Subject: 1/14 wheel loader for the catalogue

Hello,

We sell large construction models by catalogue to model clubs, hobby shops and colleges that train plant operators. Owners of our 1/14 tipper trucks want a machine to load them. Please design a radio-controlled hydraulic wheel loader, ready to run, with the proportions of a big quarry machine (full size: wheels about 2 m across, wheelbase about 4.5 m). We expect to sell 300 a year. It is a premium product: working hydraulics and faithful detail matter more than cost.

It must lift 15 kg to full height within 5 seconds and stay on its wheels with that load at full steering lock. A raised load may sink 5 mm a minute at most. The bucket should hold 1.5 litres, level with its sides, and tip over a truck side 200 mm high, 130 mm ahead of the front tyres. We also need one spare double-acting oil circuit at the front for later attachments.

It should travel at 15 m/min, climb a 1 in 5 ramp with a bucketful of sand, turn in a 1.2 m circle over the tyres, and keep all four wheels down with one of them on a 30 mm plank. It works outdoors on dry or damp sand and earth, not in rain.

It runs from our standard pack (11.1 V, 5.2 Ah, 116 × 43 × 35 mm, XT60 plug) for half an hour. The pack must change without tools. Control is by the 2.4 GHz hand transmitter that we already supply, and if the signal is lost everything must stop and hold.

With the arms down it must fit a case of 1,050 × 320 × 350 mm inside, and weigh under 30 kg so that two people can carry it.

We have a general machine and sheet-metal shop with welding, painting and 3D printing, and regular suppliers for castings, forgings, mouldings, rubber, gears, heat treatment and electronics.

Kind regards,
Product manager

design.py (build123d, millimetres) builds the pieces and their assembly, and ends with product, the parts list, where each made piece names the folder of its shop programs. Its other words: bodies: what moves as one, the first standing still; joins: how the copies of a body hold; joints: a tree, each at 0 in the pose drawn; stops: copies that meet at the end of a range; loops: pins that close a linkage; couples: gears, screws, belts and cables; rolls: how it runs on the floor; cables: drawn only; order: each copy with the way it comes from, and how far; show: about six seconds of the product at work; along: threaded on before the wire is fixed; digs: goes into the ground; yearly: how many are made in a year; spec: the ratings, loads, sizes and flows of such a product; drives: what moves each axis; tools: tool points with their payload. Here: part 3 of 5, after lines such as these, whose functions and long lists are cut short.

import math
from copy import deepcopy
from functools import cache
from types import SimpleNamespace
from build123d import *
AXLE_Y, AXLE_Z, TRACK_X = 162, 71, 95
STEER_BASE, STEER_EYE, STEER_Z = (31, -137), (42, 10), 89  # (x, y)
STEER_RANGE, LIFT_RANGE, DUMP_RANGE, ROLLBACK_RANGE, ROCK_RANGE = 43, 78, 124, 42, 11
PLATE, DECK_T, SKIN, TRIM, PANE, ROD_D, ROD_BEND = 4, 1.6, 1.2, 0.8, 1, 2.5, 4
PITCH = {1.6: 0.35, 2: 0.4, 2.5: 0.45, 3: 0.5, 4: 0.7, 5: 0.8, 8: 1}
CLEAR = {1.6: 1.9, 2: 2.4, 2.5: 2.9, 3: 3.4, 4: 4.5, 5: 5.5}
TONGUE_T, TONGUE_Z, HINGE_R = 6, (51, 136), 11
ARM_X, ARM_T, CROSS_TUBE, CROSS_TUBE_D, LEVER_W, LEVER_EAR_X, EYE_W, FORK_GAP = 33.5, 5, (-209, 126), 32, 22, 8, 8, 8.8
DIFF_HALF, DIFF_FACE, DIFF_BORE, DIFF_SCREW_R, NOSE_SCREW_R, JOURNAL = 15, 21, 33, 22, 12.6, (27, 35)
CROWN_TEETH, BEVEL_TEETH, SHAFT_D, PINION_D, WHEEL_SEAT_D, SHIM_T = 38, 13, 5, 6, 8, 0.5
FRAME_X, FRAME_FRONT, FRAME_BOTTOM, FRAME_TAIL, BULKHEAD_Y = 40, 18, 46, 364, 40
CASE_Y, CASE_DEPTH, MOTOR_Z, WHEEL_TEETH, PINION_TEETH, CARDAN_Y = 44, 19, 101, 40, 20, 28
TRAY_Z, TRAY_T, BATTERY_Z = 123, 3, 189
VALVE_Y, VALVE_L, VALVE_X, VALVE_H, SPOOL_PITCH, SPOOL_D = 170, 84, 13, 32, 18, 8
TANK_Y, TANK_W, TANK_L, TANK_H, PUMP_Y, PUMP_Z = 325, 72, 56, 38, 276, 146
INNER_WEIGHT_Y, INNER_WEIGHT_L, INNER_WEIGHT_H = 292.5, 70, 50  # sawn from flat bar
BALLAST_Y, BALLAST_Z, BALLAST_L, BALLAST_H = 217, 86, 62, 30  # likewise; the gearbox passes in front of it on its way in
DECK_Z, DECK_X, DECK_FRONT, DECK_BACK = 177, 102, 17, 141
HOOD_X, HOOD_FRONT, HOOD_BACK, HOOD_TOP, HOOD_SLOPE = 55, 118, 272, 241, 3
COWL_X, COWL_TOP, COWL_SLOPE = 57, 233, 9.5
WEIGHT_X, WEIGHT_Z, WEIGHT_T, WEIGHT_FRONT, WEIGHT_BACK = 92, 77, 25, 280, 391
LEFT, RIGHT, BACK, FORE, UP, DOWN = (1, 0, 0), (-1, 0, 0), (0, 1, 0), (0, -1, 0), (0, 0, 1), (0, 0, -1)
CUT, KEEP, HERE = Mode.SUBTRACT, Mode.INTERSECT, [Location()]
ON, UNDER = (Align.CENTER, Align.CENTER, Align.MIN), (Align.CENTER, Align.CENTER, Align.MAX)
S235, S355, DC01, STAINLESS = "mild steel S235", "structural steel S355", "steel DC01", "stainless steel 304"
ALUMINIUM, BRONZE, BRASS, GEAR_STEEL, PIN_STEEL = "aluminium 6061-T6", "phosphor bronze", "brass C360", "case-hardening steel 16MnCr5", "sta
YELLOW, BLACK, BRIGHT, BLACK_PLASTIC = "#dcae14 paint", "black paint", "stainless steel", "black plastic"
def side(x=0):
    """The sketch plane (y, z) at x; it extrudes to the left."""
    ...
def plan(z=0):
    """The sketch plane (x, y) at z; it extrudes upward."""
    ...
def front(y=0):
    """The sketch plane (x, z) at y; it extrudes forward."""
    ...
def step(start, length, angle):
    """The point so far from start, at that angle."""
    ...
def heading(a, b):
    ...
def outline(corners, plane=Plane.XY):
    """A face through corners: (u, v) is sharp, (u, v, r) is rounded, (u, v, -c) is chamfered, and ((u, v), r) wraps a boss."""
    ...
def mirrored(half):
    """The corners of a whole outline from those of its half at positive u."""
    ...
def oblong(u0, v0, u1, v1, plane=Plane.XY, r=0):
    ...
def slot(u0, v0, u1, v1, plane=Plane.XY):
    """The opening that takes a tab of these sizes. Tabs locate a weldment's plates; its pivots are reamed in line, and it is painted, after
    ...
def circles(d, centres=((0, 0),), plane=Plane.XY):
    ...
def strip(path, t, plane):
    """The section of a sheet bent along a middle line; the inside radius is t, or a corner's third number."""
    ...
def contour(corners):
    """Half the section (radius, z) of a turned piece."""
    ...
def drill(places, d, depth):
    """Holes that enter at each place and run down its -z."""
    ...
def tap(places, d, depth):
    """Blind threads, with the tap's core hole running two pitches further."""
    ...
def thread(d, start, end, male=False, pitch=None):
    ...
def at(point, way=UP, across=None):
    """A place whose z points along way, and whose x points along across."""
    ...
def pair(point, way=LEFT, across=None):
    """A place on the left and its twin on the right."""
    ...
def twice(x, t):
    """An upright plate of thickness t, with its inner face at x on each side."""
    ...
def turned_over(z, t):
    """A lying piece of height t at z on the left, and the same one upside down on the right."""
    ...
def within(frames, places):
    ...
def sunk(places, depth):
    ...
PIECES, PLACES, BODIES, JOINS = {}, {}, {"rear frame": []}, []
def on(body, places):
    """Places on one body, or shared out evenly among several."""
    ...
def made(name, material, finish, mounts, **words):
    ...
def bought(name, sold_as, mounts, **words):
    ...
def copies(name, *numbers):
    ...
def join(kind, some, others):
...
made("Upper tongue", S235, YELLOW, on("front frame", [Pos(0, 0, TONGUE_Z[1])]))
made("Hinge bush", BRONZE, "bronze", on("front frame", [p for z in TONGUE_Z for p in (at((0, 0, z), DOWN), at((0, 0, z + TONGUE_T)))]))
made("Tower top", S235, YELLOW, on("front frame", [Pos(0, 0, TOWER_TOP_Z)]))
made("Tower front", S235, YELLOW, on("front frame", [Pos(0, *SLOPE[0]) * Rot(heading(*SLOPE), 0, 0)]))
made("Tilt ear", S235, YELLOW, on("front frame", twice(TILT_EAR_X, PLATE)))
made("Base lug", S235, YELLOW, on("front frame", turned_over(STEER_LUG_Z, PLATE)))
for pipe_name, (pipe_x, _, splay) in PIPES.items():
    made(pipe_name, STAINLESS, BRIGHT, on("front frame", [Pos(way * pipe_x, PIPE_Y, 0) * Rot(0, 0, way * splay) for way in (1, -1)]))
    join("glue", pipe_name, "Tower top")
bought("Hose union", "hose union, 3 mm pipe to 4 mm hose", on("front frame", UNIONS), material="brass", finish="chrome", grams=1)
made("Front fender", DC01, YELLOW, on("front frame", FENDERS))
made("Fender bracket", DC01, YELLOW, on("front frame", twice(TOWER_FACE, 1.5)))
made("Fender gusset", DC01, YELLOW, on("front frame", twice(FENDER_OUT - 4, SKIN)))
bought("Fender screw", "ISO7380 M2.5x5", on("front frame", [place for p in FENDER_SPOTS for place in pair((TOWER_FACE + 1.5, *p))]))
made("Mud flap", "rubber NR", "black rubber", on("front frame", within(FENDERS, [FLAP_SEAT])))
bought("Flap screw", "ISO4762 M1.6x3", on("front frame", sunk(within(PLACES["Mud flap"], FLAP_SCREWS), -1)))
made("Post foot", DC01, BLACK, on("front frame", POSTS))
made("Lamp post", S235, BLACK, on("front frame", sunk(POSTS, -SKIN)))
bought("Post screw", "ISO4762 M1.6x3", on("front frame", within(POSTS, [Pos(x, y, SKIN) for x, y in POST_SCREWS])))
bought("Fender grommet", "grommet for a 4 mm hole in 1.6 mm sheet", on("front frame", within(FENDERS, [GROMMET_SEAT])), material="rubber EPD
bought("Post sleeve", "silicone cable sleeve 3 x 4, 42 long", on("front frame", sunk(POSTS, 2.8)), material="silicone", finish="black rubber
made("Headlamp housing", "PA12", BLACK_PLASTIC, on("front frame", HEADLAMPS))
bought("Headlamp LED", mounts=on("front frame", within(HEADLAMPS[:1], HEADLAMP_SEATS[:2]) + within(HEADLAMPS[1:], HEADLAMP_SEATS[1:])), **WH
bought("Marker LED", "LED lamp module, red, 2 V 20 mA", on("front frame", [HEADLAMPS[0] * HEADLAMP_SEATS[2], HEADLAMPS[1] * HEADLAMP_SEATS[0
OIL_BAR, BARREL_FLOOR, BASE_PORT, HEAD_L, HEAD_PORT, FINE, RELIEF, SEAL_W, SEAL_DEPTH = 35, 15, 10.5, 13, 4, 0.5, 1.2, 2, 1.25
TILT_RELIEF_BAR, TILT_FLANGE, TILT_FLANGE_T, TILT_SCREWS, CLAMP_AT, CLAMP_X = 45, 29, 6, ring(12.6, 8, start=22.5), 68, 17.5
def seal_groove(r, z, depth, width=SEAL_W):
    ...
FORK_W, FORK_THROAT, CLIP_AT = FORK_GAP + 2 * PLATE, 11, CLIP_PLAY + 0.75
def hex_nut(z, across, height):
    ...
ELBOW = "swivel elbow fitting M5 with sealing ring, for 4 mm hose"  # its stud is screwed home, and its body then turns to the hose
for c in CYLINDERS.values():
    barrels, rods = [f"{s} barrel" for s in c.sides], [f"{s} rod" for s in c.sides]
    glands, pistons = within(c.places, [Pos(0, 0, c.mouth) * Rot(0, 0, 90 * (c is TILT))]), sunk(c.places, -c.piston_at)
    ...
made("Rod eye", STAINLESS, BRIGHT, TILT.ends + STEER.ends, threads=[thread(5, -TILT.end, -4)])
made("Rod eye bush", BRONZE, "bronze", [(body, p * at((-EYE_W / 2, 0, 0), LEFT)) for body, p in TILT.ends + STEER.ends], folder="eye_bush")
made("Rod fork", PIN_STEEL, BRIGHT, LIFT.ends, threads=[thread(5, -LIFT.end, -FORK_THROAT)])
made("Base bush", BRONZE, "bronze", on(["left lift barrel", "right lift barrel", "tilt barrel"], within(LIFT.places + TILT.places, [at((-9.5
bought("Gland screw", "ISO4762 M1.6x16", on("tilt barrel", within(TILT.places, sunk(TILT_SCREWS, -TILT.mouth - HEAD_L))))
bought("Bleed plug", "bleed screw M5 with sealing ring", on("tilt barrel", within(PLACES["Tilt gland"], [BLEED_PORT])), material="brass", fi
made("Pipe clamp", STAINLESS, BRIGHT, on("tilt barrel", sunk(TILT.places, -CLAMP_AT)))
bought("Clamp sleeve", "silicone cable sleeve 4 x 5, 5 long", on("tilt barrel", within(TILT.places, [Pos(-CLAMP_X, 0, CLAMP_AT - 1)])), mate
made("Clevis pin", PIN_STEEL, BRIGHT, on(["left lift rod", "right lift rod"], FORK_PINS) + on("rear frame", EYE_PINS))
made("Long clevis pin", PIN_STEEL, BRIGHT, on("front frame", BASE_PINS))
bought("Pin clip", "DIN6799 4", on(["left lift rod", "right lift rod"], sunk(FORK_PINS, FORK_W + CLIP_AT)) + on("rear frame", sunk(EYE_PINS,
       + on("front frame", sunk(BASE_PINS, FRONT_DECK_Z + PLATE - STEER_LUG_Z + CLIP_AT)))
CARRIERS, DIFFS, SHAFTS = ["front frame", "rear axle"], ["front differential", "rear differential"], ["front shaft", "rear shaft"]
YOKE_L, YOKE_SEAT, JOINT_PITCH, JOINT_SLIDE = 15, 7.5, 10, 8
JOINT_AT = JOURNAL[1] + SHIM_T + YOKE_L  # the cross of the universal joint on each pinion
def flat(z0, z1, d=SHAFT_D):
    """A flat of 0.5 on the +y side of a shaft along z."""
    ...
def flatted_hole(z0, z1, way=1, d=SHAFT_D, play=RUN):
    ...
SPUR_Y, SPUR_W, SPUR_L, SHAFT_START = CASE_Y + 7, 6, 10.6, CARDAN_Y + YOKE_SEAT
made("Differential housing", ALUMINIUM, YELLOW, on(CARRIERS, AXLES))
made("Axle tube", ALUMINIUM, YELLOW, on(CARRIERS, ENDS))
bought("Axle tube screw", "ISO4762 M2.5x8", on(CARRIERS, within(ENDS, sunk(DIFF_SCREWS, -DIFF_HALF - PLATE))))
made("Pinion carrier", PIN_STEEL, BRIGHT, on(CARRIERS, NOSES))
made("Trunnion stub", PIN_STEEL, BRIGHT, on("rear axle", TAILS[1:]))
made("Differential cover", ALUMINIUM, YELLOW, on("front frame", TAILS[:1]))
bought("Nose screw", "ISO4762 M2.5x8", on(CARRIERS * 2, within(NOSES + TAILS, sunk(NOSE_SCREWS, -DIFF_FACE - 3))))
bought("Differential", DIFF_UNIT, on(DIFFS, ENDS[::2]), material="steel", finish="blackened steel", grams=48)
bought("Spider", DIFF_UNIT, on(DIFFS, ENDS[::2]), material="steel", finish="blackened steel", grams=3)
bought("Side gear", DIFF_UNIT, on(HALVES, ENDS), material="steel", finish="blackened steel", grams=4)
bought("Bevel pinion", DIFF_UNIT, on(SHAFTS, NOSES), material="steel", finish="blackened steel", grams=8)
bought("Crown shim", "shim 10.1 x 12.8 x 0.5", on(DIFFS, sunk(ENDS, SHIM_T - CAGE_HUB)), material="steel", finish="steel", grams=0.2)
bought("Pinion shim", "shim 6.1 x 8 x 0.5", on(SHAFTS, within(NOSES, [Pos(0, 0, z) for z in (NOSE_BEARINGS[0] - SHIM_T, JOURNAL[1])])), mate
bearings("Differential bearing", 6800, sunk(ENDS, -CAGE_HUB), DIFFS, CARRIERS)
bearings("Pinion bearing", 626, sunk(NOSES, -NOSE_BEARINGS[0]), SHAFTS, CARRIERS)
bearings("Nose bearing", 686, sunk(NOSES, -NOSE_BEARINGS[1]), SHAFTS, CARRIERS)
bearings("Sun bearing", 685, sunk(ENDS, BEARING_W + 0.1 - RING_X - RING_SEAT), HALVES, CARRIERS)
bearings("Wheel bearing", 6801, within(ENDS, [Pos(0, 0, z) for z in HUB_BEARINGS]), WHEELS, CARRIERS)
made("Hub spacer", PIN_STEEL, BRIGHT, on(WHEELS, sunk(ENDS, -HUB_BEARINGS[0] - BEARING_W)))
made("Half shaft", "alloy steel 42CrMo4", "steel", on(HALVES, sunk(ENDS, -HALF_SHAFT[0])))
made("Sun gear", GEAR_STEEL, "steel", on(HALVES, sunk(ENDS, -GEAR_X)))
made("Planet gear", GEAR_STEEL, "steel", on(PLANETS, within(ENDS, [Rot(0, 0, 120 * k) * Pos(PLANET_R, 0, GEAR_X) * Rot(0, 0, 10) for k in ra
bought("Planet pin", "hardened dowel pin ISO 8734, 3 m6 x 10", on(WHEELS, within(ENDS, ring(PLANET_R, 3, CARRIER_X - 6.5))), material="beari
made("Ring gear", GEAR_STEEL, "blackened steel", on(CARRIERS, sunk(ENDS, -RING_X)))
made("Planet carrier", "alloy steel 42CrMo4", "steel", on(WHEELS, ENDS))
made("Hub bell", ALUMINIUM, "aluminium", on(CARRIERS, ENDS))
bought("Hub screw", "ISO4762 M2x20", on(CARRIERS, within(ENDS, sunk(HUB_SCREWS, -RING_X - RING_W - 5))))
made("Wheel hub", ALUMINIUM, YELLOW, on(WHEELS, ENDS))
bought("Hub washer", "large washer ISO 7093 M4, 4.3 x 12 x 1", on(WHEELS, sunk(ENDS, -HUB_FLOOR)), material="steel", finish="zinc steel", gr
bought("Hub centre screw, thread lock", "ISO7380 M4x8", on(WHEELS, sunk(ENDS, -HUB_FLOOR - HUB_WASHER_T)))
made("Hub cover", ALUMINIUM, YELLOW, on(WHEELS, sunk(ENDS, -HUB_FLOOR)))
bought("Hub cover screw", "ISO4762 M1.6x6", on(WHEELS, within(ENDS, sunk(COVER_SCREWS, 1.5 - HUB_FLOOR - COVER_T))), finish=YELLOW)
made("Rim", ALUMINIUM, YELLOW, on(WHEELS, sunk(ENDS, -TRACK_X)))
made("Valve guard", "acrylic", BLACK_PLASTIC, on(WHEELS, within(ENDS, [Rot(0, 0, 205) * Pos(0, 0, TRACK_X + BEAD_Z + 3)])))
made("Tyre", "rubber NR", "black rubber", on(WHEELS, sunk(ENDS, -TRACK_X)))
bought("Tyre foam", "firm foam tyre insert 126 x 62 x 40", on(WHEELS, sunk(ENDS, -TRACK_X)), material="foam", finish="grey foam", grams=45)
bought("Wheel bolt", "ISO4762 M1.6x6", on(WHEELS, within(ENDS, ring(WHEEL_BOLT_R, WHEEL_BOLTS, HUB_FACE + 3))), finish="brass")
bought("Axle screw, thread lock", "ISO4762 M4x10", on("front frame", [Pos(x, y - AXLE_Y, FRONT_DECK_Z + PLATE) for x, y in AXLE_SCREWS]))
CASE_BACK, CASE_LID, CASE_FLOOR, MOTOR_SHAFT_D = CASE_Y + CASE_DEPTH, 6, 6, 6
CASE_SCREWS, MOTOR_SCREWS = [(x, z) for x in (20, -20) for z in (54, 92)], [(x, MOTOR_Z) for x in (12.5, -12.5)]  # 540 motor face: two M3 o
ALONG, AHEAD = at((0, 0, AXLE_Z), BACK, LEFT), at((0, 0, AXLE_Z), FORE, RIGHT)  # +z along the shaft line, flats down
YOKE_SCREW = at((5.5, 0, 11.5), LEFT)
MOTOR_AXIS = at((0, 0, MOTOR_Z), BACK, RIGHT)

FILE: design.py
@cache
def make_shaft_block():
    foot, back = TONGUE_Z[0] + TONGUE_T, FRONT_BLOCK_Y + 8
    with BuildPart() as block:
        extrude(outline([(-15, foot), (15, foot), (15, foot + 10, 2), ((0, AXLE_Z), 9), (-15, foot + 10, 2)], front(back)), 8)
        extrude(circles(2 * seat(685), [(0, AXLE_Z)], front(back)), 8, mode=CUT)
        tap(sunk(BLOCK_SCREWS, TONGUE_T), 3, 7)
    return block.part


GEARHEAD, GEARHEAD_L, MOTOR_L = 5.2, 22, 34


@cache
def make_travel_motor():
    with BuildPart() as motor:
        revolve(contour([(3.1, -2), (6.45, -2), (6.45, 0), (18, 0, -0.5), (18, GEARHEAD_L), (16, GEARHEAD_L), (16, GEARHEAD_L + 2), (17.5, GEARHEAD_L + 2), (17.5, GEARHEAD_L + MOTOR_L, -2), (0, GEARHEAD_L + MOTOR_L), (0, 8), (3.1, 8)]), Axis.Z)
        drill([at((x, 0, 0), DOWN) for x, _ in MOTOR_SCREWS], 3, 6)
    return motor.part


@cache
def make_motor_shaft():
    with BuildPart() as output:
        extrude(circles(MOTOR_SHAFT_D, plane=plan(SPUR_Y - CASE_BACK - CASE_LID)), CASE_BACK + CASE_LID - SPUR_Y + 7.8)
        flat(-20, -4, MOTOR_SHAFT_D)
    return output.part


def fork_ears(turn=0):
    """The two ears of a universal joint, about x turned so far, and the hub behind them along +z."""
    across = side().rotated((0, 0, turn))
    extrude(circles(11, plane=plan(7)), 2)
    for x in (3.6, -5.2):
        extrude(outline([((0, 0), 2.8), (2.8, 8), (-2.8, 8)], across.offset(x)), 1.6)
    extrude(circles(3.1, plane=across), 6, both=True, mode=CUT)


@cache
def make_cardan_yoke():
    with BuildPart() as yoke:
        fork_ears()
        extrude(circles(11, plane=plan(9)), YOKE_L - 9)
        flatted_hole(YOKE_SEAT - 0.2, YOKE_L)
        drill([YOKE_SCREW], 3, 5.5)
    return yoke.part


def joint_screw(bore, length=YOKE_L):
    """The head of the set screw that bears on a shaft's flat."""
    return at((0, bore / 2 + 2.5, length - 3.5), BACK)


@cache
def make_joint_yoke(bore, length=YOKE_L, turn=0):
    with BuildPart() as yoke:
        fork_ears(turn)
        extrude(circles(11, plane=plan(9)), length - 9)
        flatted_hole(YOKE_SEAT - 0.2, length, d=bore)
        drill([joint_screw(bore, length) * Pos(0, 0, 1)], 3, 5)
    return yoke.part


@cache
def make_joint_centre():
    """It carries both crosses of the double joint."""
    with BuildPart() as centre:
        Cylinder(5.5, 2)
        for y in (5.2, -3.6):
            extrude(oblong(-2.8, -JOINT_PITCH / 2 - 2.8, 2.8, JOINT_PITCH / 2 + 2.8, front(y), 2.7), 1.6)
        extrude(circles(3.1, [(0, way * JOINT_PITCH / 2) for way in (1, -1)], front()), 6, both=True, mode=CUT)
    return centre.part


@cache
def make_cardan_cross():
    with BuildPart() as cross:
        Sphere(3.5)
        for plane in (side(), front()):
            extrude(circles(3, plane=plane), 5.2, both=True)
    return cross.part


@cache
def make_cardan_sleeve():
    with BuildPart() as sleeve:
        fork_ears()
        extrude(circles(9, plane=plan(9)), 29)
        extrude(oblong(-2.55, -2.55, 2.55, 2.55, plan(12)), 30, mode=CUT)
    return sleeve.part


@cache
def make_cardan_slider():
    with BuildPart() as slider:
        fork_ears()
        extrude(oblong(-2.5, -2.5, 2.5, 2.5, plan(9)), 29)
    return slider.part


FRONT_CROSS, REAR_CROSS = sunk([AHEAD, ALONG], JOINT_AT - AXLE_Y)
JOINT_YOKES = {  # name: bore, length, body, place
    "Front pinion yoke": (PINION_D, YOKE_L, "front shaft", FRONT_CROSS),
    "Front shaft yoke": (SHAFT_D, YOKE_L, "front shaft", FRONT_CROSS * Rot(0, 180, 0)),
    "Rear pinion yoke": (PINION_D, YOKE_L, "rear shaft", REAR_CROSS),
    "Output yoke": (SHAFT_D, YOKE_L + JOINT_SLIDE, "rear shaft", REAR_CROSS * Pos(0, 0, -JOINT_PITCH) * Rot(0, 180, 0)),  # its deep bore lets the joint slide off the pinion
}
made("Transfer case", ALUMINIUM, "aluminium", on("rear frame", HERE))
made("Case cover", ALUMINIUM, "aluminium", on("rear frame", HERE))
bought("Case cover screw", "ISO4762 M3x12", on("rear frame", [at((x, CASE_BACK + CASE_LID, z), BACK) for x, z in CASE_SCREWS]))
bought("Case screw", "ISO4762 M3x10", on("rear frame", [at((x, BULKHEAD_Y, z), FORE) for x, z in CASE_SCREWS]))
bearings("Case bearing", 685, within([ALONG], [Pos(0, 0, CASE_Y + 1), Pos(0, 0, CASE_BACK)]), "rear shaft", "rear frame")
made("Output shaft", "alloy steel 42CrMo4", "steel", on("rear shaft", sunk([ALONG], -SHAFT_START)))
made("Transfer wheel", GEAR_STEEL, "steel", on("rear shaft", sunk([ALONG], -SPUR_Y)))
made("Motor pinion", GEAR_STEEL, "steel", on("motor", sunk([MOTOR_AXIS], -SPUR_Y)))
bought("Gear set screw, thread lock", "ISO4026 M3x4", on(["rear shaft", "motor"], [axis * at((0, d / 2 + 3.5, SPUR_Y + SPUR_W + 2.4), BACK) for axis, d in ((ALONG, WHEEL_SEAT_D), (MOTOR_AXIS, MOTOR_SHAFT_D))]))
MOTOR_UNIT = f"brushless motor 3534 with Hall sensors, 11.1 V 83 W 5000 rpm, and planetary gearbox {GEARHEAD}:1"
bought("Travel motor", MOTOR_UNIT, on("rear frame", sunk([MOTOR_AXIS], -CASE_BACK - CASE_LID)), material="steel", finish="black anodised aluminium", grams=235, threads=[thread(3, (x, 0, 0), (x, 0, 6)) for x, _ in MOTOR_SCREWS])
bought("Travel motor shaft", MOTOR_UNIT, on("motor", PLACES["Travel motor"]), material="steel", finish="steel", grams=5)
bought("Motor screw", "ISO4762 M3x8", on("rear frame", [at((x, CASE_BACK + 3.2, z), FORE) for x, z in MOTOR_SCREWS]))
made("Front shaft", "alloy steel 42CrMo4", "steel", on("front shaft", sunk([AHEAD], -SHAFT_START)))
# The joints at the pinions take up what the axles lie out of line with the shafts; drawn in line, each turns as one with its shaft
JOINT_UNITS = {"front shaft": dict(sold_as="universal joint 11 mm, D-bores 5 and 6, hardened", material="steel", finish="blackened steel"),
               "rear shaft": dict(sold_as="double universal joint 11 mm, D-bores 5 and 6, hardened", material="steel", finish="blackened steel")}
for yoke_name, (yoke_bore, yoke_l, yoke_body, yoke_place) in JOINT_YOKES.items():
    bought(yoke_name, mounts=on(yoke_body, [yoke_place]), grams=round(0.35 * yoke_l), threads=[thread(3, (0, 5.5, yoke_l - 3.5), (0, yoke_bore / 2 - 0.5, yoke_l - 3.5))], **JOINT_UNITS[yoke_body])
bought("Front joint cross", mounts=on("front shaft", [FRONT_CROSS]), grams=2, **JOINT_UNITS["front shaft"])
bought("Rear joint cross", mounts=on("rear shaft", [REAR_CROSS, REAR_CROSS * Pos(0, 0, -JOINT_PITCH)]), grams=2, **JOINT_UNITS["rear shaft"])
bought("Joint centre", mounts=on("rear shaft", sunk([REAR_CROSS], JOINT_PITCH / 2)), grams=3, **JOINT_UNITS["rear shaft"])
bought("Joint set screw, thread lock", "ISO4026 M3x3", [(body, place * joint_screw(bore, length)) for bore, length, body, place in JOINT_YOKES.values()])
made("Shaft block", ALUMINIUM, "aluminium", on("front frame", HERE))
bought("Shaft block screw", "ISO4762 M3x12", on("front frame", BLOCK_SCREWS))
bearings("Shaft bearing", 685, sunk([ALONG], -FRONT_BLOCK_Y - 1.5), "front shaft", "front frame")
CARDAN = dict(sold_as="telescopic universal shaft, 5 mm bores, 50 to 58 mm between centres", material="steel", finish="blackened steel")
bought("Cardan yoke", mounts=on(SHAFTS, sunk([AHEAD, ALONG], -CARDAN_Y)), grams=5, threads=[thread(3, (5.5, 0, 11.5), (2.5, 0, 11.5))], **CARDAN)
bought("Yoke set screw, thread lock", "ISO4026 M3x3", on(SHAFTS, within(PLACES["Cardan yoke"], [YOKE_SCREW])))
bought("Cardan cross", mounts=on(["front cross", "rear cross"], sunk([AHEAD, ALONG], -CARDAN_Y)), grams=2, **CARDAN)
bought("Cardan sleeve", mounts=on("cardan sleeve", [ALONG * Pos(0, 0, -CARDAN_Y) * Rot(0, 0, 90)]), grams=12, **CARDAN)
bought("Cardan slider", mounts=on("cardan slider", [AHEAD * Pos(0, 0, -CARDAN_Y) * Rot(0, 0, 90)]), grams=8, **CARDAN)
for part, base in (("Case bearing inner ring", "Output shaft"), ("Case bearing outer ring", copies("Transfer case") + copies("Case cover")), ("Shaft bearing inner ring", "Front shaft"), ("Shaft bearing outer ring", "Shaft block")):
    join("press", part, base)

# ---------------------------------------------------------------- Rear frame

FRAME_OUT, DECK_UNDER, WEIGHT_TOP = FRAME_X + PLATE, DECK_Z - DECK_T, WEIGHT_Z + WEIGHT_T
TRUNNION_T, TRUNNION_YS, TRUNNION_ZS = JOURNAL[1] - JOURNAL[0], [AXLE_Y + way * sum(JOURNAL) / 2 for way in (-1, 1)], (63, 79)
CAB_SCREWS, DECK_SCREWS, SHELF_SCREWS = ([p for y in ys for p in pair((FRAME_X + PLATE / 2, y, z), UP)] for ys, z in (((36, 76), DECK_UNDER), ((108,), DECK_UNDER), ((145, 245), BATTERY_Z)))
GRILLE_SCREWS = [p for z in (115, 160) for p in pair((FRAME_X + PLATE / 2, FRAME_TAIL, z), BACK)]
TRAY_BARS, TRAY_SCREW_X = (142, 244), 30
TANK_SCREWS = [(x * (TANK_W / 2 - 4.5), TANK_Y + y * (TANK_L / 2 - 4.5)) for x in (1, -1) for y in (1, -1)]
WEIGHT_SCREWS = [(x, y) for x in (20, -20) for y in (302, 353)]
HOOD_LID = at((0, HOOD_FRONT, HOOD_TOP), (0, *step((0, 0), 1, 90 - HOOD_SLOPE)))  # on the lid's top, +y down its slope
HOOD_SEAT = HOOD_LID * Pos(0, 0, -SKIN)
COWL_SEAT = at((0, HOOD_BACK, COWL_TOP), (0, *step((0, 0), 1, 90 - COWL_SLOPE)))
HOOP_W, HOOP_T, HOOP_LEG, HOOP_SCREW_XS, MAGNET_XS, MAGNET_D, MAGNET_T = 8, DECK_T, 55, (-40, 0, 40), (-22, 22), 6, 3
HOOPS = within([HOOD_SEAT], [Pos(0, y, -SKIN) for y in (11, 145)]) + within([COWL_SEAT], [Pos(0, y, -SKIN) for y in (8, 84)])
HOOP_SCREWS = within(HOOPS, pair((FRAME_OUT + HOOP_T, 0, -HOOP_LEG)))
BOX_Z, BOX_X, BOX_Y, BOX_PLATE = (60, 134), 102, (8, 71), 1.5
UPPER_BOX_X, UPPER_BOX_H, BOX_RIVET_YS, BOX_RIVET_Z = BOX_X - 2.5, DECK_UNDER - 0.3 - BOX_Z[1] - BOX_PLATE, (27, 44, 62), 3.5
BULKHEAD_TABS, HINGE_TAB, TAIL_TAB = ((68, 88), (131, 147)), (26, 34), (310, 336)  # from z to z, x to x and y to y


def one_side(places):
    """Those of paired places that lie on the left, in the side plate's own coordinates."""
    return [Pos(-FRAME_X, 0, 0) * p for p in places if p.position.X > 0]

@cache
def make_side_plate():
    rock = math.radians(ROCK_RANGE + 0.5)
    arch = AXLE_Z + 12 / math.cos(rock) + FRAME_OUT * math.tan(rock)  # the rocking axle stops here
    with BuildPart() as plate:
        extrude(outline([(FRAME_FRONT, FRAME_BOTTOM), (110, FRAME_BOTTOM, 20), (AXLE_Y - 14, 54, 4), (AXLE_Y - 14, arch, 4), (AXLE_Y + 14, arch, 4), (AXLE_Y + 14, 54, 4), (215, 54, 20), (WEIGHT_FRONT - 0.5, WEIGHT_Z),
                         (WEIGHT_FRONT - 0.5, WEIGHT_TOP), (FRAME_TAIL, WEIGHT_TOP), (FRAME_TAIL, 170), (305, 170, 10), (288, BATTERY_Z, 5), (HOOD_FRONT + 2, BATTERY_Z), (HOOD_FRONT + 2, DECK_UNDER), (FRAME_FRONT, DECK_UNDER)], side()), PLATE)
        with BuildSketch(side()):
            with Locations((177, 151)), GridLocations(13, 0, 6, 1):
                SlotOverall(34, 8, rotation=90)
        extrude(amount=PLATE, mode=CUT)
        for z0, z1 in BULKHEAD_TABS:
            extrude(slot(BULKHEAD_Y, z0, BULKHEAD_Y + PLATE, z1, side()), PLATE, mode=CUT)
        extrude(slot(TAIL_TAB[0], WEIGHT_TOP, TAIL_TAB[1], WEIGHT_TOP + PLATE, side()), PLATE, mode=CUT)
        extrude(circles(CLEAR[4], [(y, z) for y in TRUNNION_YS for z in TRUNNION_ZS], side()), PLATE, mode=CUT)
        drill(sunk(one_side(HOOP_SCREWS), HOOP_T), 3, PLATE)
        tap(one_side(CAB_SCREWS + DECK_SCREWS + SHELF_SCREWS + GRILLE_SCREWS), 2, 6)
    return plate.part


@cache
def make_bulkhead():
    with BuildPart() as plate:
        face = front(BULKHEAD_Y + PLATE)
        extrude(oblong(-FRAME_X, FRAME_BOTTOM, FRAME_X, DECK_UNDER - 0.5, face), PLATE)
        for z0, z1 in BULKHEAD_TABS:
            extrude(oblong(-FRAME_OUT, z0, FRAME_OUT, z1, face), PLATE)
        for z in HINGE_PLATES_Z:
            for way in (1, -1):
                extrude(slot(way * HINGE_TAB[0], z, way * HINGE_TAB[1], z + PLATE, face), PLATE, mode=CUT)
        for window in (oblong(-35, 152, 35, 169, face, 4), oblong(26, 99, 36, 127, face, 4), oblong(-36, 99, -26, 127, face, 4), circles(14, [(0, AXLE_Z)], face), circles(CLEAR[3], CASE_SCREWS, face)):
            extrude(window, PLATE, mode=CUT)
    return plate.part


@cache
def make_hinge_plate():
    with BuildPart() as plate:
        extrude(outline([((0, 0), HINGE_R + 4), (FRAME_X, FRAME_FRONT + 4), (FRAME_X, BULKHEAD_Y), (-FRAME_X, BULKHEAD_Y), (-FRAME_X, FRAME_FRONT + 4)]), PLATE)
        for way in (1, -1):
            extrude(oblong(way * HINGE_TAB[0], BULKHEAD_Y, way * HINGE_TAB[1], BULKHEAD_Y + PLATE), PLATE)
        extrude(circles(8), PLATE, mode=CUT)
        extrude(circles(1.6, flag_spots((0, 0), 90) + flag_spots((0, 0), -90)), PLATE, mode=CUT)
    return plate.part


@cache
def make_steering_lug():
    with BuildPart() as lug:
        extrude(outline([(32, 30, 2), (FRAME_X, 30), (FRAME_X, FRAME_FRONT), (STEER_EYE[0] + 8, FRAME_FRONT), (STEER_EYE, 7), (32, 14, 4)]), PLATE)
        extrude(circles(6, [STEER_EYE]), PLATE, mode=CUT)
    return lug.part


@cache
def make_tray_bar():
    with BuildPart() as bar:
        extrude(oblong(-FRAME_X, -6, FRAME_X, 6), TRAY_T)
        extrude(circles(3, [(TRAY_SCREW_X, 0), (-TRAY_SCREW_X, 0)]), TRAY_T, mode=CUT)
    return bar.part


@cache
def make_tail_plate():
    with BuildPart() as plate:
        extrude(oblong(-FRAME_X, WEIGHT_FRONT + 2, FRAME_X, FRAME_TAIL), PLATE)
        extrude(oblong(-FRAME_OUT, TAIL_TAB[0], FRAME_OUT, TAIL_TAB[1]), PLATE)
        extrude(circles(CLEAR[4], WEIGHT_SCREWS), PLATE, mode=CUT)
    return plate.part


@cache
def make_inner_counterweight():
    """It keeps the rear wheels down with the full load at full lock, and takes up the heat of the tank that stands on it."""
    with BuildPart() as weight:
        extrude(oblong(0.5 - FRAME_X, INNER_WEIGHT_Y, FRAME_X - 0.5, INNER_WEIGHT_Y + INNER_WEIGHT_L), INNER_WEIGHT_H)
        tap([at((x, y, 0), DOWN) for x, y in WEIGHT_SCREWS], 4, 12)
        tap([Pos(x, y, INNER_WEIGHT_H) for x, y in TANK_SCREWS], 3, 10)
    return weight.part


BELLY = (218, 55), (WEIGHT_FRONT - 2, WEIGHT_Z)


@cache
def make_belly_plate():
    with BuildPart() as plate:
        extrude(oblong(-FRAME_X, 0, FRAME_X, math.dist(*BELLY)), TONGUE_T)
        extrude(circles(8, [(0, 12)]), TONGUE_T, mode=CUT)
    return plate.part


@cache
def make_ballast_bar():
    """It adds to the load that the loader can carry at full lock."""
    with BuildPart() as bar:
        extrude(oblong(-FRAME_X, BALLAST_Y, FRAME_X, BALLAST_Y + BALLAST_L), BALLAST_H)
    return bar.part


@cache
def make_trunnion_block():
    with BuildPart() as block:
        extrude(oblong(0.1 - FRAME_X, AXLE_Z - 14, FRAME_X - 0.1, AXLE_Z + 14, front(TRUNNION_T / 2)), TRUNNION_T)
        extrude(circles(18, [(0, AXLE_Z)], front()), TRUNNION_T, both=True, mode=CUT)
        tap([p for z in TRUNNION_ZS for p in pair((FRAME_X - 0.1, 0, z))], 4, 8)
    return block.part


make_trunnion_bush = cache(lambda: bush(16, TRUNNION_T))


def box_wall(x, y0, y1, start):
    t = SKIN / 2
    return strip([(start, y0 + t), (x - t, y0 + t), (x - t, y1 - t), (FRAME_OUT, y1 - t)], SKIN, plan())


@cache
def make_lower_box():
    height = BOX_Z[1] - BOX_Z[0]
    with BuildPart() as box:
        extrude(box_wall(BOX_X, *BOX_Y, FRAME_OUT + 1), height)
        extrude(outline([(40, 8), (58, 20, 3), (58, height - 20, 3), (40, height - 8)], front(BOX_Y[0] + 2)), 3, mode=CUT)
    return box.part


@cache
def make_upper_box():
    with BuildPart() as box:
        extrude(box_wall(UPPER_BOX_X, DECK_FRONT + 3, BOX_Y[1] - 1, FRAME_OUT), UPPER_BOX_H)
        drill([at((UPPER_BOX_X, y, z), LEFT) for y in BOX_RIVET_YS for z in (BOX_RIVET_Z, UPPER_BOX_H - BOX_RIVET_Z)], 1.7, SKIN)  # a row at each edge, so that it fits either side
    return box.part


@cache
def make_box_plate():
    with BuildPart() as plate:
        extrude(oblong(FRAME_OUT, BOX_Y[0] - 1.5, BOX_X + 1.5, BOX_Y[1] + 1.5), BOX_PLATE)
    return plate.part


@cache
def make_arch_gusset():
    with BuildPart() as gusset:
        extrude(outline([(BOX_Y[1] - 1, 153), (100, 170), (100, DECK_UNDER - 0.3), (BOX_Y[1] - 1, DECK_UNDER - 0.3)], side()), SKIN)
    return gusset.part


@cache
def make_sight_glass():
    with BuildPart() as glass:
        revolve(contour([(0, 0), (5.5, 0), (5.5, 1.6, -0.4), (3.5, 1.6), (3.5, 0.8), (0, 0.8)]), Axis.Z)
    return glass.part


@cache
def make_step_lamp():
    with BuildPart() as lamp:
        extrude(oblong(-8, 0, 8, 13, front(4), 2), 9)
        extrude(oblong(-6, 2, 6, 11, front(-4), 1), 1, mode=CUT)
    return lamp.part


TAIL_RAIL_W, STEP_DEPTH, WEIGHT_SINK = 38, 6, 9
WEIGHT_CORNER, WEIGHT_NOSE = (WEIGHT_X, 362), (63, WEIGHT_BACK)
TAIL_RAILS = [Pos(way * x, y, WEIGHT_TOP) * Rot(0, 0, 90 + way * turn) for way in (1, -1) for x, y, turn in ((WEIGHT_X - 3, 336, 0), (75.5, 374, 45))]
STAIR_RAIL_X, STAIR_RAIL_END = 80, 329
RAIL_SOCKETS = within(TAIL_RAILS, [Pos(way * TAIL_RAIL_W / 2, 0, 0) for way in (1, -1)]) + pair((STAIR_RAIL_X, STAIR_RAIL_END, WEIGHT_TOP), UP)
REAR_FENDER_SCREWS = pair((85, WEIGHT_FRONT, 88), FORE)


@cache
def make_counterweight():
    with BuildPart() as weight:
        extrude(outline(mirrored([(WEIGHT_X, WEIGHT_FRONT), (*WEIGHT_CORNER, 4), (*WEIGHT_NOSE, 4)]), plan(WEIGHT_Z)), WEIGHT_T)
        for way in (1, -1):
            extrude(oblong(330, WEIGHT_Z + 4, 349, WEIGHT_TOP - 7, side(way * WEIGHT_X), 3.2), -way * STEP_DEPTH, mode=CUT)
        drill([at((x, y, WEIGHT_Z), DOWN) for x, y in WEIGHT_SCREWS], CLEAR[4], WEIGHT_T)
        drill([at((x, y, WEIGHT_Z), DOWN) for x, y in WEIGHT_SCREWS], 8, WEIGHT_SINK)
        drill(RAIL_SOCKETS, ROD_D + 0.1, 5.2)
        tap(REAR_FENDER_SCREWS, 2.5, 5.5)
    return weight.part


made("Side plate", S235, YELLOW, on("rear frame", twice(FRAME_X, PLATE)))
made("Bulkhead", S235, YELLOW, on("rear frame", HERE))
made("Hinge plate", S235, YELLOW, on("rear frame", [Pos(0, 0, z) for z in HINGE_PLATES_Z]))
made("Steering lug", S235, YELLOW, on("rear frame", turned_over(STEER_Z - FORK_W / 2, PLATE) + turned_over(STEER_Z + FORK_GAP / 2, PLATE)))
made("Tray bar", S235, YELLOW, on("rear frame", [Pos(0, y, TRAY_Z - TRAY_T) for y in TRAY_BARS]))
made("Tail plate", S235, YELLOW, on("rear frame", [Pos(0, 0, WEIGHT_TOP)]))
made("Belly plate", S235, YELLOW, on("rear frame", [Pos(0, *BELLY[0]) * Rot(heading(*BELLY), 0, 0)]))
made("Ballast bar", S235, YELLOW, on("rear frame", [Pos(0, 0, BALLAST_Z)]))
made("Lower box", DC01, YELLOW, on("rear frame", turned_over(BOX_Z[0], BOX_Z[1] - BOX_Z[0])))
made("Upper box", DC01, YELLOW, on("rear frame", turned_over(BOX_Z[1] + BOX_PLATE, UPPER_BOX_H)))
bought("Box rivet", "RIVET 1.6x1.2", on("rear frame", [p for y in BOX_RIVET_YS for p in pair((UPPER_BOX_X, y, BOX_Z[1] + BOX_PLATE + BOX_RIVET_Z))]), finish=YELLOW)
made("Box plate", DC01, YELLOW, on("rear frame", turned_over(BOX_Z[0] - BOX_PLATE, BOX_PLATE) + turned_over(BOX_Z[1], BOX_PLATE)))
made("Arch gusset", DC01, YELLOW, on("rear frame", twice(BOX_X - 6.2, SKIN)))
# The side box holds no oil and the step lamp no LED: both fittings are dummies
made("Sight glass", "PA12", BLACK_PLASTIC, on("rear frame", [at((BOX_X, 38, 83), LEFT)]))
made("Step lamp", "PA12", BLACK_PLASTIC, on("rear frame", [Pos(94, 12, BOX_Z[1] + BOX_PLATE)]))
made("Trunnion block", S235, YELLOW, on("rear frame", [Pos(0, y, 0) for y in TRUNNION_YS]))
made("Trunnion bush", BRONZE, "bronze", on("rear frame", [at((0, y - TRUNNION_T / 2, AXLE_Z), BACK) for y in TRUNNION_YS]))
bought("Trunnion screw, thread lock", "ISO4762 M4x10", on("rear frame", [p for y in TRUNNION_YS for z in TRUNNION_ZS for p in pair((FRAME_OUT, y, z))]))
made("Counterweight", S235, YELLOW, on("rear frame", HERE))
made("Inner counterweight", S235, YELLOW, on("rear frame", [Pos(0, 0, WEIGHT_TOP + PLATE)]))
bought("Counterweight screw, thread lock", "ISO4762 M4x30", on("rear frame", [at((x, y, WEIGHT_Z + WEIGHT_SINK), DOWN) for x, y in WEIGHT_SCREWS]))
for part in ("Bulkhead", "Tail plate", "Belly plate", "Ballast bar", copies("Tray bar", 1), copies("Tray bar", 2), "Lower box", "Upper box", copies("Box plate", 1, 2), copies("Box plate", 3, 4), copies("Steering lug", 1, 2), copies("Steering lug", 3, 4)):
    join("weld", part, "Side plate")
for part, base in (("Hinge plate", "Bulkhead"), (copies("Box plate", 1, 2), "Lower box"), (copies("Box plate", 3, 4), "Lower box"), ("Arch gusset", "Upper box")):
    join("weld", part, base)
join("press", "Trunnion bush", "Trunnion block")
join("glue", "Sight glass", copies("Lower box", 1))
join("glue", "Step lamp", copies("Box plate", 3))

# ---------------------------------------------------------------- Hydraulic supply and electrics

TRAY_TOP, TANK_Z, TANK_FLOOR, LID_T, GASKET_T = TRAY_Z + TRAY_T, WEIGHT_TOP + PLATE + INNER_WEIGHT_H, 3, 3, 1
VALVE = Pos(0, VALVE_Y, TRAY_TOP)
SECTIONS = ["steering", "lift", "tilt", "auxiliary"]
SPOOL_YS = [(k - 1.5) * SPOOL_PITCH for k in range(4)]
PORT_Z, GALLERY_Z, GALLERY_X, VALVE_SCREW_Y, BRIDGE_Z = (9, 23), 16, 8.5, 38, VALVE_H + 10
# Paired cylinders take a hose from each side of the block. The tilt section has its hoses on the left and its relief valves on the right; the auxiliary hoses leave on the right.
VALVE_PORTS = {(k, level, way): at((way * VALVE_X, SPOOL_YS[k], PORT_Z[level]), (way, 0, 0)) for k in range(4) for level in (0, 1) for way in (1, -1) if k < 2 or (way > 0) == (k == 2)}
GALLERY_BACK, GALLERY_FRONT = (pair((GALLERY_X, way * VALVE_L / 2, GALLERY_Z), (0, way, 0), UP) for way in (1, -1))
SPOOL_SEALS, SPOOL_LEAD = (2.2, VALVE_H - 2.2 - SEAL_W), 0.5  # the lower seal lies in the block and the upper on the spool, so that neither passes a cross hole
CROSS_PLUGS = [at((VALVE_X, y, GALLERY_Z), LEFT) for y in SPOOL_YS]
CROSS_HOLE, CROSS_DEPTH, RELIEF_X, RELIEF_THREAD, RELIEF_DEPTH = 1.8, 20.2, 16.5, 5.5, 10.5
PORT_RELIEFS, DRAIN_PLUG = [at((-RELIEF_X, SPOOL_YS[2], z), RIGHT) for z in PORT_Z], Pos(-GALLERY_X, SPOOL_YS[2], VALVE_H)
SERVO_LUGS, SERVO_BODY = (-8.5, 19.5), (-6, 17)
PUMP_SCREWS = [(x, PUMP_Y + y) for x in (9, -9) for y in (8, -8)]
BOARD_AT, BOARD_W, BOARD_L, BOARD_LIFT = (0, 63), 50, 32, 3
BOARD_HOLES = [(x * (BOARD_W / 2 - 3.5), y * (BOARD_L / 2 - 3.5)) for x in (1, -1) for y in (1, -1)]
TRAY_SCREWS = [(way * TRAY_SCREW_X, y) for y in TRAY_BARS for way in (1, -1)]
LAMP_PLUGS, RADIO_PLUG, PLUG_PITCH = {name: (7.2 * (k - 2), -11) for k, name in enumerate(("head", "marker", "work", "beacon", "tail"))}, (-11, 11), 2
FILLER, FILTER, FILTER_D, FILTER_H, SUCTION_D = (20, -3), (-6, 12), 16, 12, 6


@cache
def make_equipment_tray():
    with BuildPart() as tray:
        extrude(outline(mirrored([(25.5, BULKHEAD_Y + PLATE + 1, 2), (25.5, 124, 3), (FRAME_X - 0.5, 124, 2), (FRAME_X - 0.5, 251, 2), (18, 251, 3), (18, 291, 3)])), TRAY_T)
        extrude(circles(CLEAR[3], TRAY_SCREWS + PUMP_SCREWS + [(0, VALVE_Y + way * VALVE_SCREW_Y) for way in (1, -1)]), TRAY_T, mode=CUT)
        extrude(circles(2.5, [(BOARD_AT[0] + x, BOARD_AT[1] + y) for x, y in BOARD_HOLES]), TRAY_T, mode=CUT)
    return tray.part


@cache
def make_valve_block():
    """Pressure runs in the left gallery and returns in the right; cross holes lead both to each spool. An upright hole joins the tilt ports' relief valves to the return."""
    end, y = VALVE_L / 2, SPOOL_YS[2]
    with BuildPart() as block:
        extrude(outline([(VALVE_X, -end), (VALVE_X, end), (-VALVE_X, end), (-VALVE_X, y + 9.5, 6.2), (-RELIEF_X, y + 6), (-RELIEF_X, y - 6), (-VALVE_X, y - 9.5, 6.2), (-VALVE_X, -end)]), VALVE_H)
        drill([Pos(0, y, VALVE_H) for y in SPOOL_YS], SPOOL_D, VALVE_H)
        drill([Pos(0, y, SPOOL_SEALS[0] + SEAL_W) for y in SPOOL_YS], SPOOL_D + 2 * SEAL_DEPTH, SEAL_W)
        with Locations(*((0, y, VALVE_H) for y in SPOOL_YS)):
            Cone(SPOOL_D / 2, SPOOL_D / 2 + SPOOL_LEAD, SPOOL_LEAD, align=UNDER, mode=CUT)
        drill(GALLERY_BACK, 4.2, VALVE_L)
        drill(GALLERY_BACK + GALLERY_FRONT, 5, 5)
        drill(CROSS_PLUGS, CROSS_HOLE, CROSS_DEPTH)
        drill(CROSS_PLUGS, 3, VALVE_X - GALLERY_X)
        tap(list(VALVE_PORTS.values()), 5, 4)
        drill(list(VALVE_PORTS.values()), 2, VALVE_X)
        for d, depth in ((8, RELIEF_THREAD), (8 - PITCH[8], RELIEF_DEPTH), (2, RELIEF_X)):
            drill(PORT_RELIEFS, d, depth)
        for d, depth in ((3, 4), (3 - PITCH[3], VALVE_H - PORT_Z[0])):
            drill([DRAIN_PLUG], d, depth)
        tap([at((0, way * VALVE_SCREW_Y, z), up) for way in (1, -1) for z, up in ((0, DOWN), (VALVE_H, UP))], 3, 7)
    return block.part


@cache
def make_port_relief():
    """Its nose seals round the work port's hole; oil leaves, or is drawn in, through the nose's side."""
    with BuildPart() as cartridge:
        revolve(contour([(0, -RELIEF_DEPTH), (2.5, -RELIEF_DEPTH), (2.5, -4.5), (4, -4.5), (4, 0), (4.5, 0), (4.5, 12, -0.5), (0, 12)]), Axis.Z)
        hex_nut(0, 10, 4)
    return cartridge.part


SPOOL_R, SERVO_SOCKET, SPOOL_TURN = (SPOOL_D - 0.008) / 2, 4.85, 30  # spool and bore are ground as a pair
SPOOL_SCREW = at((5, 0, VALVE_H + 2.3), LEFT)
SLOT_W, SLOT_DEPTH = 1.5, 1.2
SPOOL_SLOTS = [((2 * k + 1) * SPOOL_TURN, PORT_Z[k % 2], GALLERY_Z + (1, -1)[k % 2]) for k in range(6)]  # angle, from z, to z


@cache
def make_spool():
    """Three slots run from each ring groove, evenly spaced, so that the oil presses it alike from all sides. Shut as drawn; turned 30 degrees, a slot of each groove meets a cross hole."""
    r, head, top = SPOOL_R, VALVE_H + 0.5, VALVE_H + 4
    grooves = [*(seal_groove(r, z - SEAL_W / 2, -SLOT_DEPTH - 0.2) for z in PORT_Z), seal_groove(r, SPOOL_SEALS[1], SPOOL_D / 2 - SEAL_DEPTH - r)]
    with BuildPart() as spool:
        revolve(contour([(0, 0.3), (r, 0.3, -0.4), *(c for groove in grooves for c in groove), (r, head), (5, head), (5, top, -0.3), (SERVO_SOCKET / 2, top), (SERVO_SOCKET / 2, head - 0.1), (0, head - 0.1)]), Axis.Z)
        drill([SPOOL_SCREW], 2, 5)
        for angle, start, end in SPOOL_SLOTS:
            with BuildSketch(Plane((*step((0, 0), r, angle), (start + end) / 2), x_dir=UP, z_dir=(*step((0, 0), 1, angle), 0))):
                SlotCenterToCenter(abs(end - start), SLOT_W)
            extrude(amount=-SLOT_DEPTH, mode=CUT)
    return spool.part


@cache
def make_servo_bridge():
    with BuildPart() as bridge:
        extrude(oblong(-12, -VALVE_L / 2, 23, VALVE_L / 2, r=3), 2)
        for y in SPOOL_YS:
            extrude(oblong(SERVO_BODY[0] - 0.2, y - 6.3, SERVO_BODY[1] + 0.2, y + 6.3), 2, mode=CUT)
        extrude(circles(2, [(x, y) for x in SERVO_LUGS for y in SPOOL_YS]), 2, mode=CUT)
        extrude(circles(CLEAR[3], [(0, way * VALVE_SCREW_Y) for way in (1, -1)]), 2, mode=CUT)
    return bridge.part


@cache
def make_servo():
    """Upside down; z = 0 is the underside of its lugs."""
    with BuildPart() as servo:
        extrude(oblong(SERVO_BODY[0], -6, SERVO_BODY[1], 6, plan(-7.5), 1), 24)
        extrude(oblong(SERVO_LUGS[0] - 2.3, -6, SERVO_LUGS[1] + 2.3, 6, r=1), 2)
        extrude(circles(2.2, [(x, 0) for x in SERVO_LUGS]), 2, mode=CUT)
        extrude(circles(4.9, plane=plan(-7.5)), 4.2, mode=CUT)
    return servo.part


@cache
def make_pump():
    """Gear pump with its relief valve and outrunner motor; z = 0 is its foot."""
    axis = PUMP_Z - TRAY_TOP
    with BuildPart() as pump:
        extrude(oblong(-15, 0, 15, axis + 14, front(14), 4), 28)
        revolve(outline([(y, axis + r) for y, r in ((-14, 0), (-14, 17.5), (-20, 17.5), (-20, 15), (-21, 15), (-21, 17.5), (-47, 17.5), (-51, 12), (-51, 3), (-52, 3), (-52, 0))], side()), Axis((0, 0, axis), BACK))
        drill([at((x, y - PUMP_Y, 0), DOWN) for x, y in PUMP_SCREWS], 3, 7)
        drill([*PUMP_PORTS, Pos(0, 0, axis + 14)], 5, 5)
    return pump.part


@cache
def make_gauge():
    with BuildPart() as gauge:
        revolve(contour([(0, -4), (2.5, -4), (2.5, 0), (4, 0), (4, 4), (11, 4), (11, 14, -0.6), (9.5, 14), (9.5, 13), (0, 13)]), Axis.Z)
    return gauge.part


def tank_room(z):
    return outline([(x * (TANK_W / 2 - 3.5), y * (TANK_L / 2 - 4.5), 15) for x, y in ((1, 1), (-1, 1), (-1, -1), (1, -1))], plan(z))


SUCTION_PORT, RELIEF_PORT = at((-20, -TANK_L / 2, 9), FORE), at((19, -TANK_L / 2, 21), FORE)
PUMP_PORTS = at((15, 8, 11), LEFT, FORE), at((-15, -6, 10.5), RIGHT, UP), at((15, -8, 24), LEFT, UP)  # outlet, inlet, relief


@cache
def make_tank():
    with BuildPart() as tank:
        extrude(oblong(-TANK_W / 2, -TANK_L / 2, TANK_W / 2, TANK_L / 2, r=4), TANK_H)
        extrude(tank_room(TANK_FLOOR), TANK_H, mode=CUT)
        extrude(circles(CLEAR[3], [(x, y - TANK_Y) for x, y in TANK_SCREWS]), TANK_H, mode=CUT)
        drill([SUCTION_PORT, RELIEF_PORT], 5, 7)
    return tank.part


@cache
def make_tank_gasket():
    with BuildPart() as gasket:
        extrude(oblong(-TANK_W / 2, -TANK_L / 2, TANK_W / 2, TANK_L / 2, r=4), GASKET_T)
        extrude(tank_room(0), GASKET_T, mode=CUT)
        extrude(circles(CLEAR[3], [(x, y - TANK_Y) for x, y in TANK_SCREWS]), GASKET_T, mode=CUT)
    return gasket.part


@cache
def make_tank_lid():
    with BuildPart() as lid:
        extrude(oblong(-TANK_W / 2, -TANK_L / 2, TANK_W / 2, TANK_L / 2, r=4), LID_T)
        for d, spots in ((CLEAR[3], [(x, y - TANK_Y) for x, y in TANK_SCREWS]), (10, [FILLER]), (FILTER_D, [FILTER])):
            extrude(circles(d, spots), LID_T, mode=CUT)
    return lid.part


@cache
def make_filler_cap():
    with BuildPart() as cap:
        revolve(contour([(0, -20), (1, -20), (1, -5), (5, -5), (5, 0), (6.5, 0), (6.5, 2), (5, 2), (5, 10), (7.5, 10), (7.5, 18, -0.8), (0, 18)]), Axis.Z)
        drill([Pos(3, 0, 18)], 1, 23)
    return cap.part


@cache
def make_return_filter():
    """Its tube lets the oil out under the surface, far from the suction."""
    r, end = FILTER_D / 2, TANK_FLOOR + 5 - TANK_H - GASKET_T - LID_T
    with BuildPart() as housing:
        revolve(contour([(2.5, end), (3.5, end), (3.5, -22), (r - 1, -22), (r - 1, -LID_T), (r, -LID_T), (r, 0), (r + 2, 0), (r + 2, FILTER_H, -1), (2.5, FILTER_H)]), Axis.Z)
    return housing.part


@cache
def make_battery_shelf():
    """A lip at each end stops the battery."""
    t, end = 1.5, BATTERY[1] / 2 + 2.25
    with BuildPart() as shelf:
        extrude(strip([(BATTERY_Y - end, 7.5), (BATTERY_Y - end, t / 2), (BATTERY_Y + end, t / 2), (BATTERY_Y + end, 7.5)], t, side()), FRAME_OUT + 1.2, both=True)
        extrude(circles(CLEAR[2], [tuple(p.position)[:2] for p in SHELF_SCREWS]), t, mode=CUT)
        for way in (1, -1):
            extrude(oblong(way * BATTERY[0] / 2, BATTERY_Y - 11, way * (BATTERY[0] / 2 + 2.5), BATTERY_Y + 11, r=1), t, mode=CUT)
            extrude(oblong(way * 28, BATTERY_Y - 9, way * 36, BATTERY_Y + 9, r=3), t, mode=CUT)
    return shelf.part


BATTERY, BATTERY_Y, XT60, XT60_AT, FUSE, FUSE_AT, RECEIVER, RECEIVER_AT = (43, 116, 35), 195, (8, 24, 16), (32, 172), (12, 26, 12), (32, 224), (22, 30, 12), (-33.5, 225)


@cache
def make_unit(width, length, height, r=1.5):
    """A boxed bought unit that stands on z = 0."""
    with BuildPart() as unit:
        extrude(oblong(-width / 2, -length / 2, width / 2, length / 2, r=r), height)
    return unit.part


@cache
def make_battery_strap():
    with BuildPart() as strap:
        extrude(oblong(-BATTERY[0] / 2 - 1, -2.5, BATTERY[0] / 2 + 1, BATTERY[2] + 1, front(), 1), 10, both=True)
        extrude(oblong(-BATTERY[0] / 2, -1.5, BATTERY[0] / 2, BATTERY[2], front()), 10, both=True, mode=CUT)
    return strap.part


@cache
def make_light_board():
    with BuildPart() as board:
        extrude(oblong(-BOARD_W / 2, -BOARD_L / 2, BOARD_W / 2, BOARD_L / 2), 1.6)
        extrude(circles(2.7, BOARD_HOLES), 1.6, mode=CUT)
    return board.part


@cache
def make_main_switch():
    with BuildPart() as switch:
        Box(21, 15, 2, align=ON)
        Box(19, 12.7, 11, align=UNDER)
        extrude(outline([(-8.3, 2), (8.3, 2), (8.3, 5), (-8.3, 3)], front()), 5, both=True)
        extrude(outline(mirrored([(9.5, -2.05), (10.1, -2.05), (9.5, -6)]), front()), 3, both=True)
        with Locations((3.5, 0, -11), (-3.5, 0, -11)):
            Box(0.8, 4.8, 6.1, align=UNDER)
    return switch.part


SPOOLS, SPOOL_BODIES = within([VALVE], [Pos(0, y, 0) for y in SPOOL_YS]), [f"{s} spool" for s in SECTIONS]
SERVOS, TANK, PUMP = sunk(SPOOLS, -BRIDGE_Z - 2), Pos(0, TANK_Y, TANK_Z), Pos(0, PUMP_Y, TRAY_TOP)
LID = TANK * Pos(0, 0, TANK_H + GASKET_T + LID_T)  # on its top
BOARD_POSTS = [Pos(BOARD_AT[0] + x, BOARD_AT[1] + y, TRAY_TOP) for x, y in BOARD_HOLES]
FITTING = dict(material="brass", finish="chrome", grams=3, threads=[thread(5, -3, 0, True)])
made("Equipment tray", "aluminium 5052-H32", "aluminium", on("rear frame", [Pos(0, 0, TRAY_Z)]))
bought("Tray screw", "ISO4762 M3x6", on("rear frame", [Pos(x, y, TRAY_TOP) for x, y in TRAY_SCREWS]))
made("Valve block", "cast iron", "cast iron", on("rear frame", [VALVE]))
bought("Valve screw", "ISO4762 M3x8", on("rear frame", [at((0, VALVE_Y + way * VALVE_SCREW_Y, TRAY_Z), DOWN) for way in (1, -1)]))
made("Spool", "stainless steel 420", "steel", on(SPOOL_BODIES, SPOOLS))
bought("Spool seal", "ORING 5.5x1.5", on(SPOOL_BODIES, sunk(SPOOLS, -SPOOL_SEALS[1] - SEAL_W / 2)), material="rubber NBR")
bought("Block seal", "ORING 8x1.5", on("rear frame", sunk(SPOOLS, -SPOOL_SEALS[0] - SEAL_W / 2)), material="rubber NBR")
bought("Cross plug, thread seal", "ISO4026 M3x3", on("rear frame", within([VALVE], [*sunk(CROSS_PLUGS, -0.6), DRAIN_PLUG])))
bought("Port relief", f"relief and make-up valve cartridge M8x1, {TILT_RELIEF_BAR} bar, with its seals", on("rear frame", within([VALVE], PORT_RELIEFS)), material="steel", finish="zinc steel", grams=9,
       threads=[thread(8, -4.5, 0, True)])
bought("Gallery plug, thread seal", "ISO4026 M5x4", on("rear frame", within([VALVE], GALLERY_FRONT)))
bought("Valve nipple", "straight fitting M5 for 4 mm hose", on("rear frame", within([VALVE], VALVE_PORTS.values())), **FITTING)
bought("Suction nipple", "straight fitting M5 for 6 mm hose", on("rear frame", [TANK * SUCTION_PORT]), **FITTING)
bought("Relief nipple", "straight fitting M5 for 4 mm hose", on("rear frame", [TANK * RELIEF_PORT]), **FITTING)
bought("Suction elbow", "swivel elbow fitting M5 with sealing ring, for 6 mm hose", on("rear frame", [PUMP * PUMP_PORTS[1]]), **FITTING)
bought("Supply elbow", ELBOW, on("rear frame", within([VALVE], pair((GALLERY_X, VALVE_L / 2, GALLERY_Z), BACK, LEFT)) + [PUMP * PUMP_PORTS[0], LID * at((*FILTER, FILTER_H), UP, FORE), PUMP * PUMP_PORTS[2]]), **FITTING)
made("Servo bridge", "aluminium 5052-H32", "aluminium", on("rear frame", sunk([VALVE], -BRIDGE_Z)))
bought("Bridge spacer", "spacer 3.2 x 7 x 10", on("rear frame", [VALVE * Pos(0, way * VALVE_SCREW_Y, VALVE_H) for way in (1, -1)]), material="aluminium", finish="aluminium", grams=1)

bought("Bridge screw", "ISO4762 M3x16", on("rear frame", sunk(PLACES["Bridge spacer"], VALVE_H - BRIDGE_Z - 2)))
SERVO_UNIT = "micro servo with potentiometer, metal gears, 6 V, 0.35 N m"
bought("Valve servo", SERVO_UNIT, on("rear frame", SERVOS), material="ABS", finish="#2440a8 plastic", grams=13)
bought("Servo output", SERVO_UNIT, on(SPOOL_BODIES, sunk(SERVOS, 11.2)), material="brass", finish="brass", grams=1)  # its spline is drawn plain
bought("Spool set screw, thread lock", "ISO4026 M2x3", on(SPOOL_BODIES, within(SPOOLS, sunk([SPOOL_SCREW], -0.4))))
bought("Servo screw", "ISO4762 M2x4", on("rear frame", within(SERVOS, [Pos(x, 0, 2) for x in SERVO_LUGS])))
PUMP_UNIT = "hydraulic gear pump 0.8 L/min with check valve, relief valve 35 bar to a tank port, and brushless motor 3530, 11.1 V 80 W"
bought("Pump", PUMP_UNIT, on("rear frame", [PUMP]), material="steel", finish="aluminium", grams=275,
       threads=[*(thread(3, (x, y - PUMP_Y, 0), (x, y - PUMP_Y, 7)) for x, y in PUMP_SCREWS), *(thread(5, p.position, (p * Pos(0, 0, -5)).position) for p in (*PUMP_PORTS, Pos(0, 0, PUMP_Z - TRAY_TOP + 14)))])
bought("Pump screw, thread lock", "ISO4762 M3x8", on("rear frame", [at((x, y, TRAY_Z), DOWN) for x, y in PUMP_SCREWS]))
bought("Pressure gauge", "pressure gauge 22 mm, 60 bar, M5", on("rear frame", [Pos(0, PUMP_Y, PUMP_Z + 14)]), material="brass", finish="chrome", grams=18, threads=[thread(5, -4, 0, True)])
made("Tank", ALUMINIUM, "aluminium", on("rear frame", [TANK]))
made("Tank gasket", "rubber NBR", "black rubber", on("rear frame", sunk([TANK], -TANK_H)))
made("Tank lid", "aluminium 5052-H32", "aluminium", on("rear frame", sunk([LID], LID_T)))
bought("Tank screw", "ISO4762 M3x50", on("rear frame", [LID * Pos(x, y - TANK_Y, 0) for x, y in TANK_SCREWS]))
bought("Filler cap", "breather cap M10x1 with neck, dipstick and sintered filter", on("rear frame", [LID * Pos(*FILLER, 0)]), material="brass", finish="brass", grams=16, threads=[thread(10, -5, 0, True, 1)])
bought("Return filter", "tank-top return filter M16x1, 25 micron, with bypass and dip tube", on("rear frame", [LID * Pos(*FILTER, 0)]), material="aluminium", finish="aluminium", grams=16,
       threads=[thread(FILTER_D, -LID_T, 0, True, 1), thread(5, FILTER_H, FILTER_H - 5)])
made("Battery shelf", "aluminium 5052-H32", "aluminium", on("rear frame", [Pos(0, 0, BATTERY_Z)]))
bought("Shelf screw", "ISO4762 M2x6", on("rear frame", sunk(SHELF_SCREWS, -1.5)))
bought("Battery", "lithium polymer pack 3S, 11.1 V 5.2 Ah, XT60 plug, with protection board and thermistor", on("rear frame", [Pos(0, BATTERY_Y, BATTERY_Z + 1.5)]), material="PP", finish="#30343a plastic", grams=380)
bought("Battery strap", "hook and loop band 20 mm", on("rear frame", [Pos(0, BATTERY_Y, BATTERY_Z + 1.5)]), material="fabric", finish="black fabric", grams=4)
bought("Battery connector", "XT60 plug in its socket, 60 A", on("rear frame", [Pos(*XT60_AT, BATTERY_Z + 1.5)]), material="PA6", finish="#e8c020 plastic", grams=7)  # both halves as one piece
bought("Travel controller", "brushless speed controller, 11.1 V 40 A, reversing, drag brake, low-voltage cut-off", on("rear frame", [Pos(12.5, 103, TRAY_TOP)]), material="ABS", finish="#1f6fd0 plastic", grams=45)
bought("Pump controller", "brushless speed controller, 11.1 V 40 A, with 6 V 5 A regulator", on("rear frame", [Pos(-12.5, 103, TRAY_TOP)]), material="ABS", finish="#1f6fd0 plastic", grams=45)
bought("Receiver", "radio receiver 2.4 GHz, 10 channels with mixers, failsafe, aerial lead", on("rear frame", [Pos(*RECEIVER_AT, BATTERY_Z + 1.5)]), material="ABS", finish=BLACK_PLASTIC, grams=15)
bought("Fuse holder", "blade fuse 20 A in its holder", on("rear frame", [Pos(*FUSE_AT, BATTERY_Z + 1.5)]), material="PA6", finish=BLACK_PLASTIC, grams=9)
made("Light board", "FR4", "green plastic", on("rear frame", [Pos(*BOARD_AT, TRAY_TOP + BOARD_LIFT)]))
bought("Board spacer", "nylon spacer 2.7 x 5 x 3", on("rear frame", BOARD_POSTS), material="PA6", finish="white plastic", grams=0.1)
bought("Board screw", "ISO4762 M2.5x8", on("rear frame", sunk(BOARD_POSTS, -BOARD_LIFT - 1.6)))
for part, base in (("Travel controller", "Equipment tray"), ("Pump controller", "Equipment tray"), ("Receiver", "Battery shelf"), ("Fuse holder", "Battery shelf"), ("Battery connector", "Battery shelf")):  # foam tape that can be peeled off
    join("glue", part, base)
join("tie", "Battery strap", "Battery")  # the band opens by hand for a change of battery
join("tie", "Battery strap", "Battery shelf")

# ---------------------------------------------------------------- Walkways, stairs and rails

WALK_X, WALK_BACK, FLANGE_H, FOOT_Z = 76, 205, 8, DECK_Z - 4.6
REAR_FENDER = [(150, 168.2), (223, 168.2), (WEIGHT_FRONT - DECK_T / 2, 113), (WEIGHT_FRONT - DECK_T / 2, 80)]
REAR_FENDER_X, REAR_FENDER_TOP, STAIR_FALL = 103, REAR_FENDER[0][1] + DECK_T / 2, heading(*REAR_FENDER[1:3])
CROSSING = ROD_D - 0.04  # welded crossings sink in a little
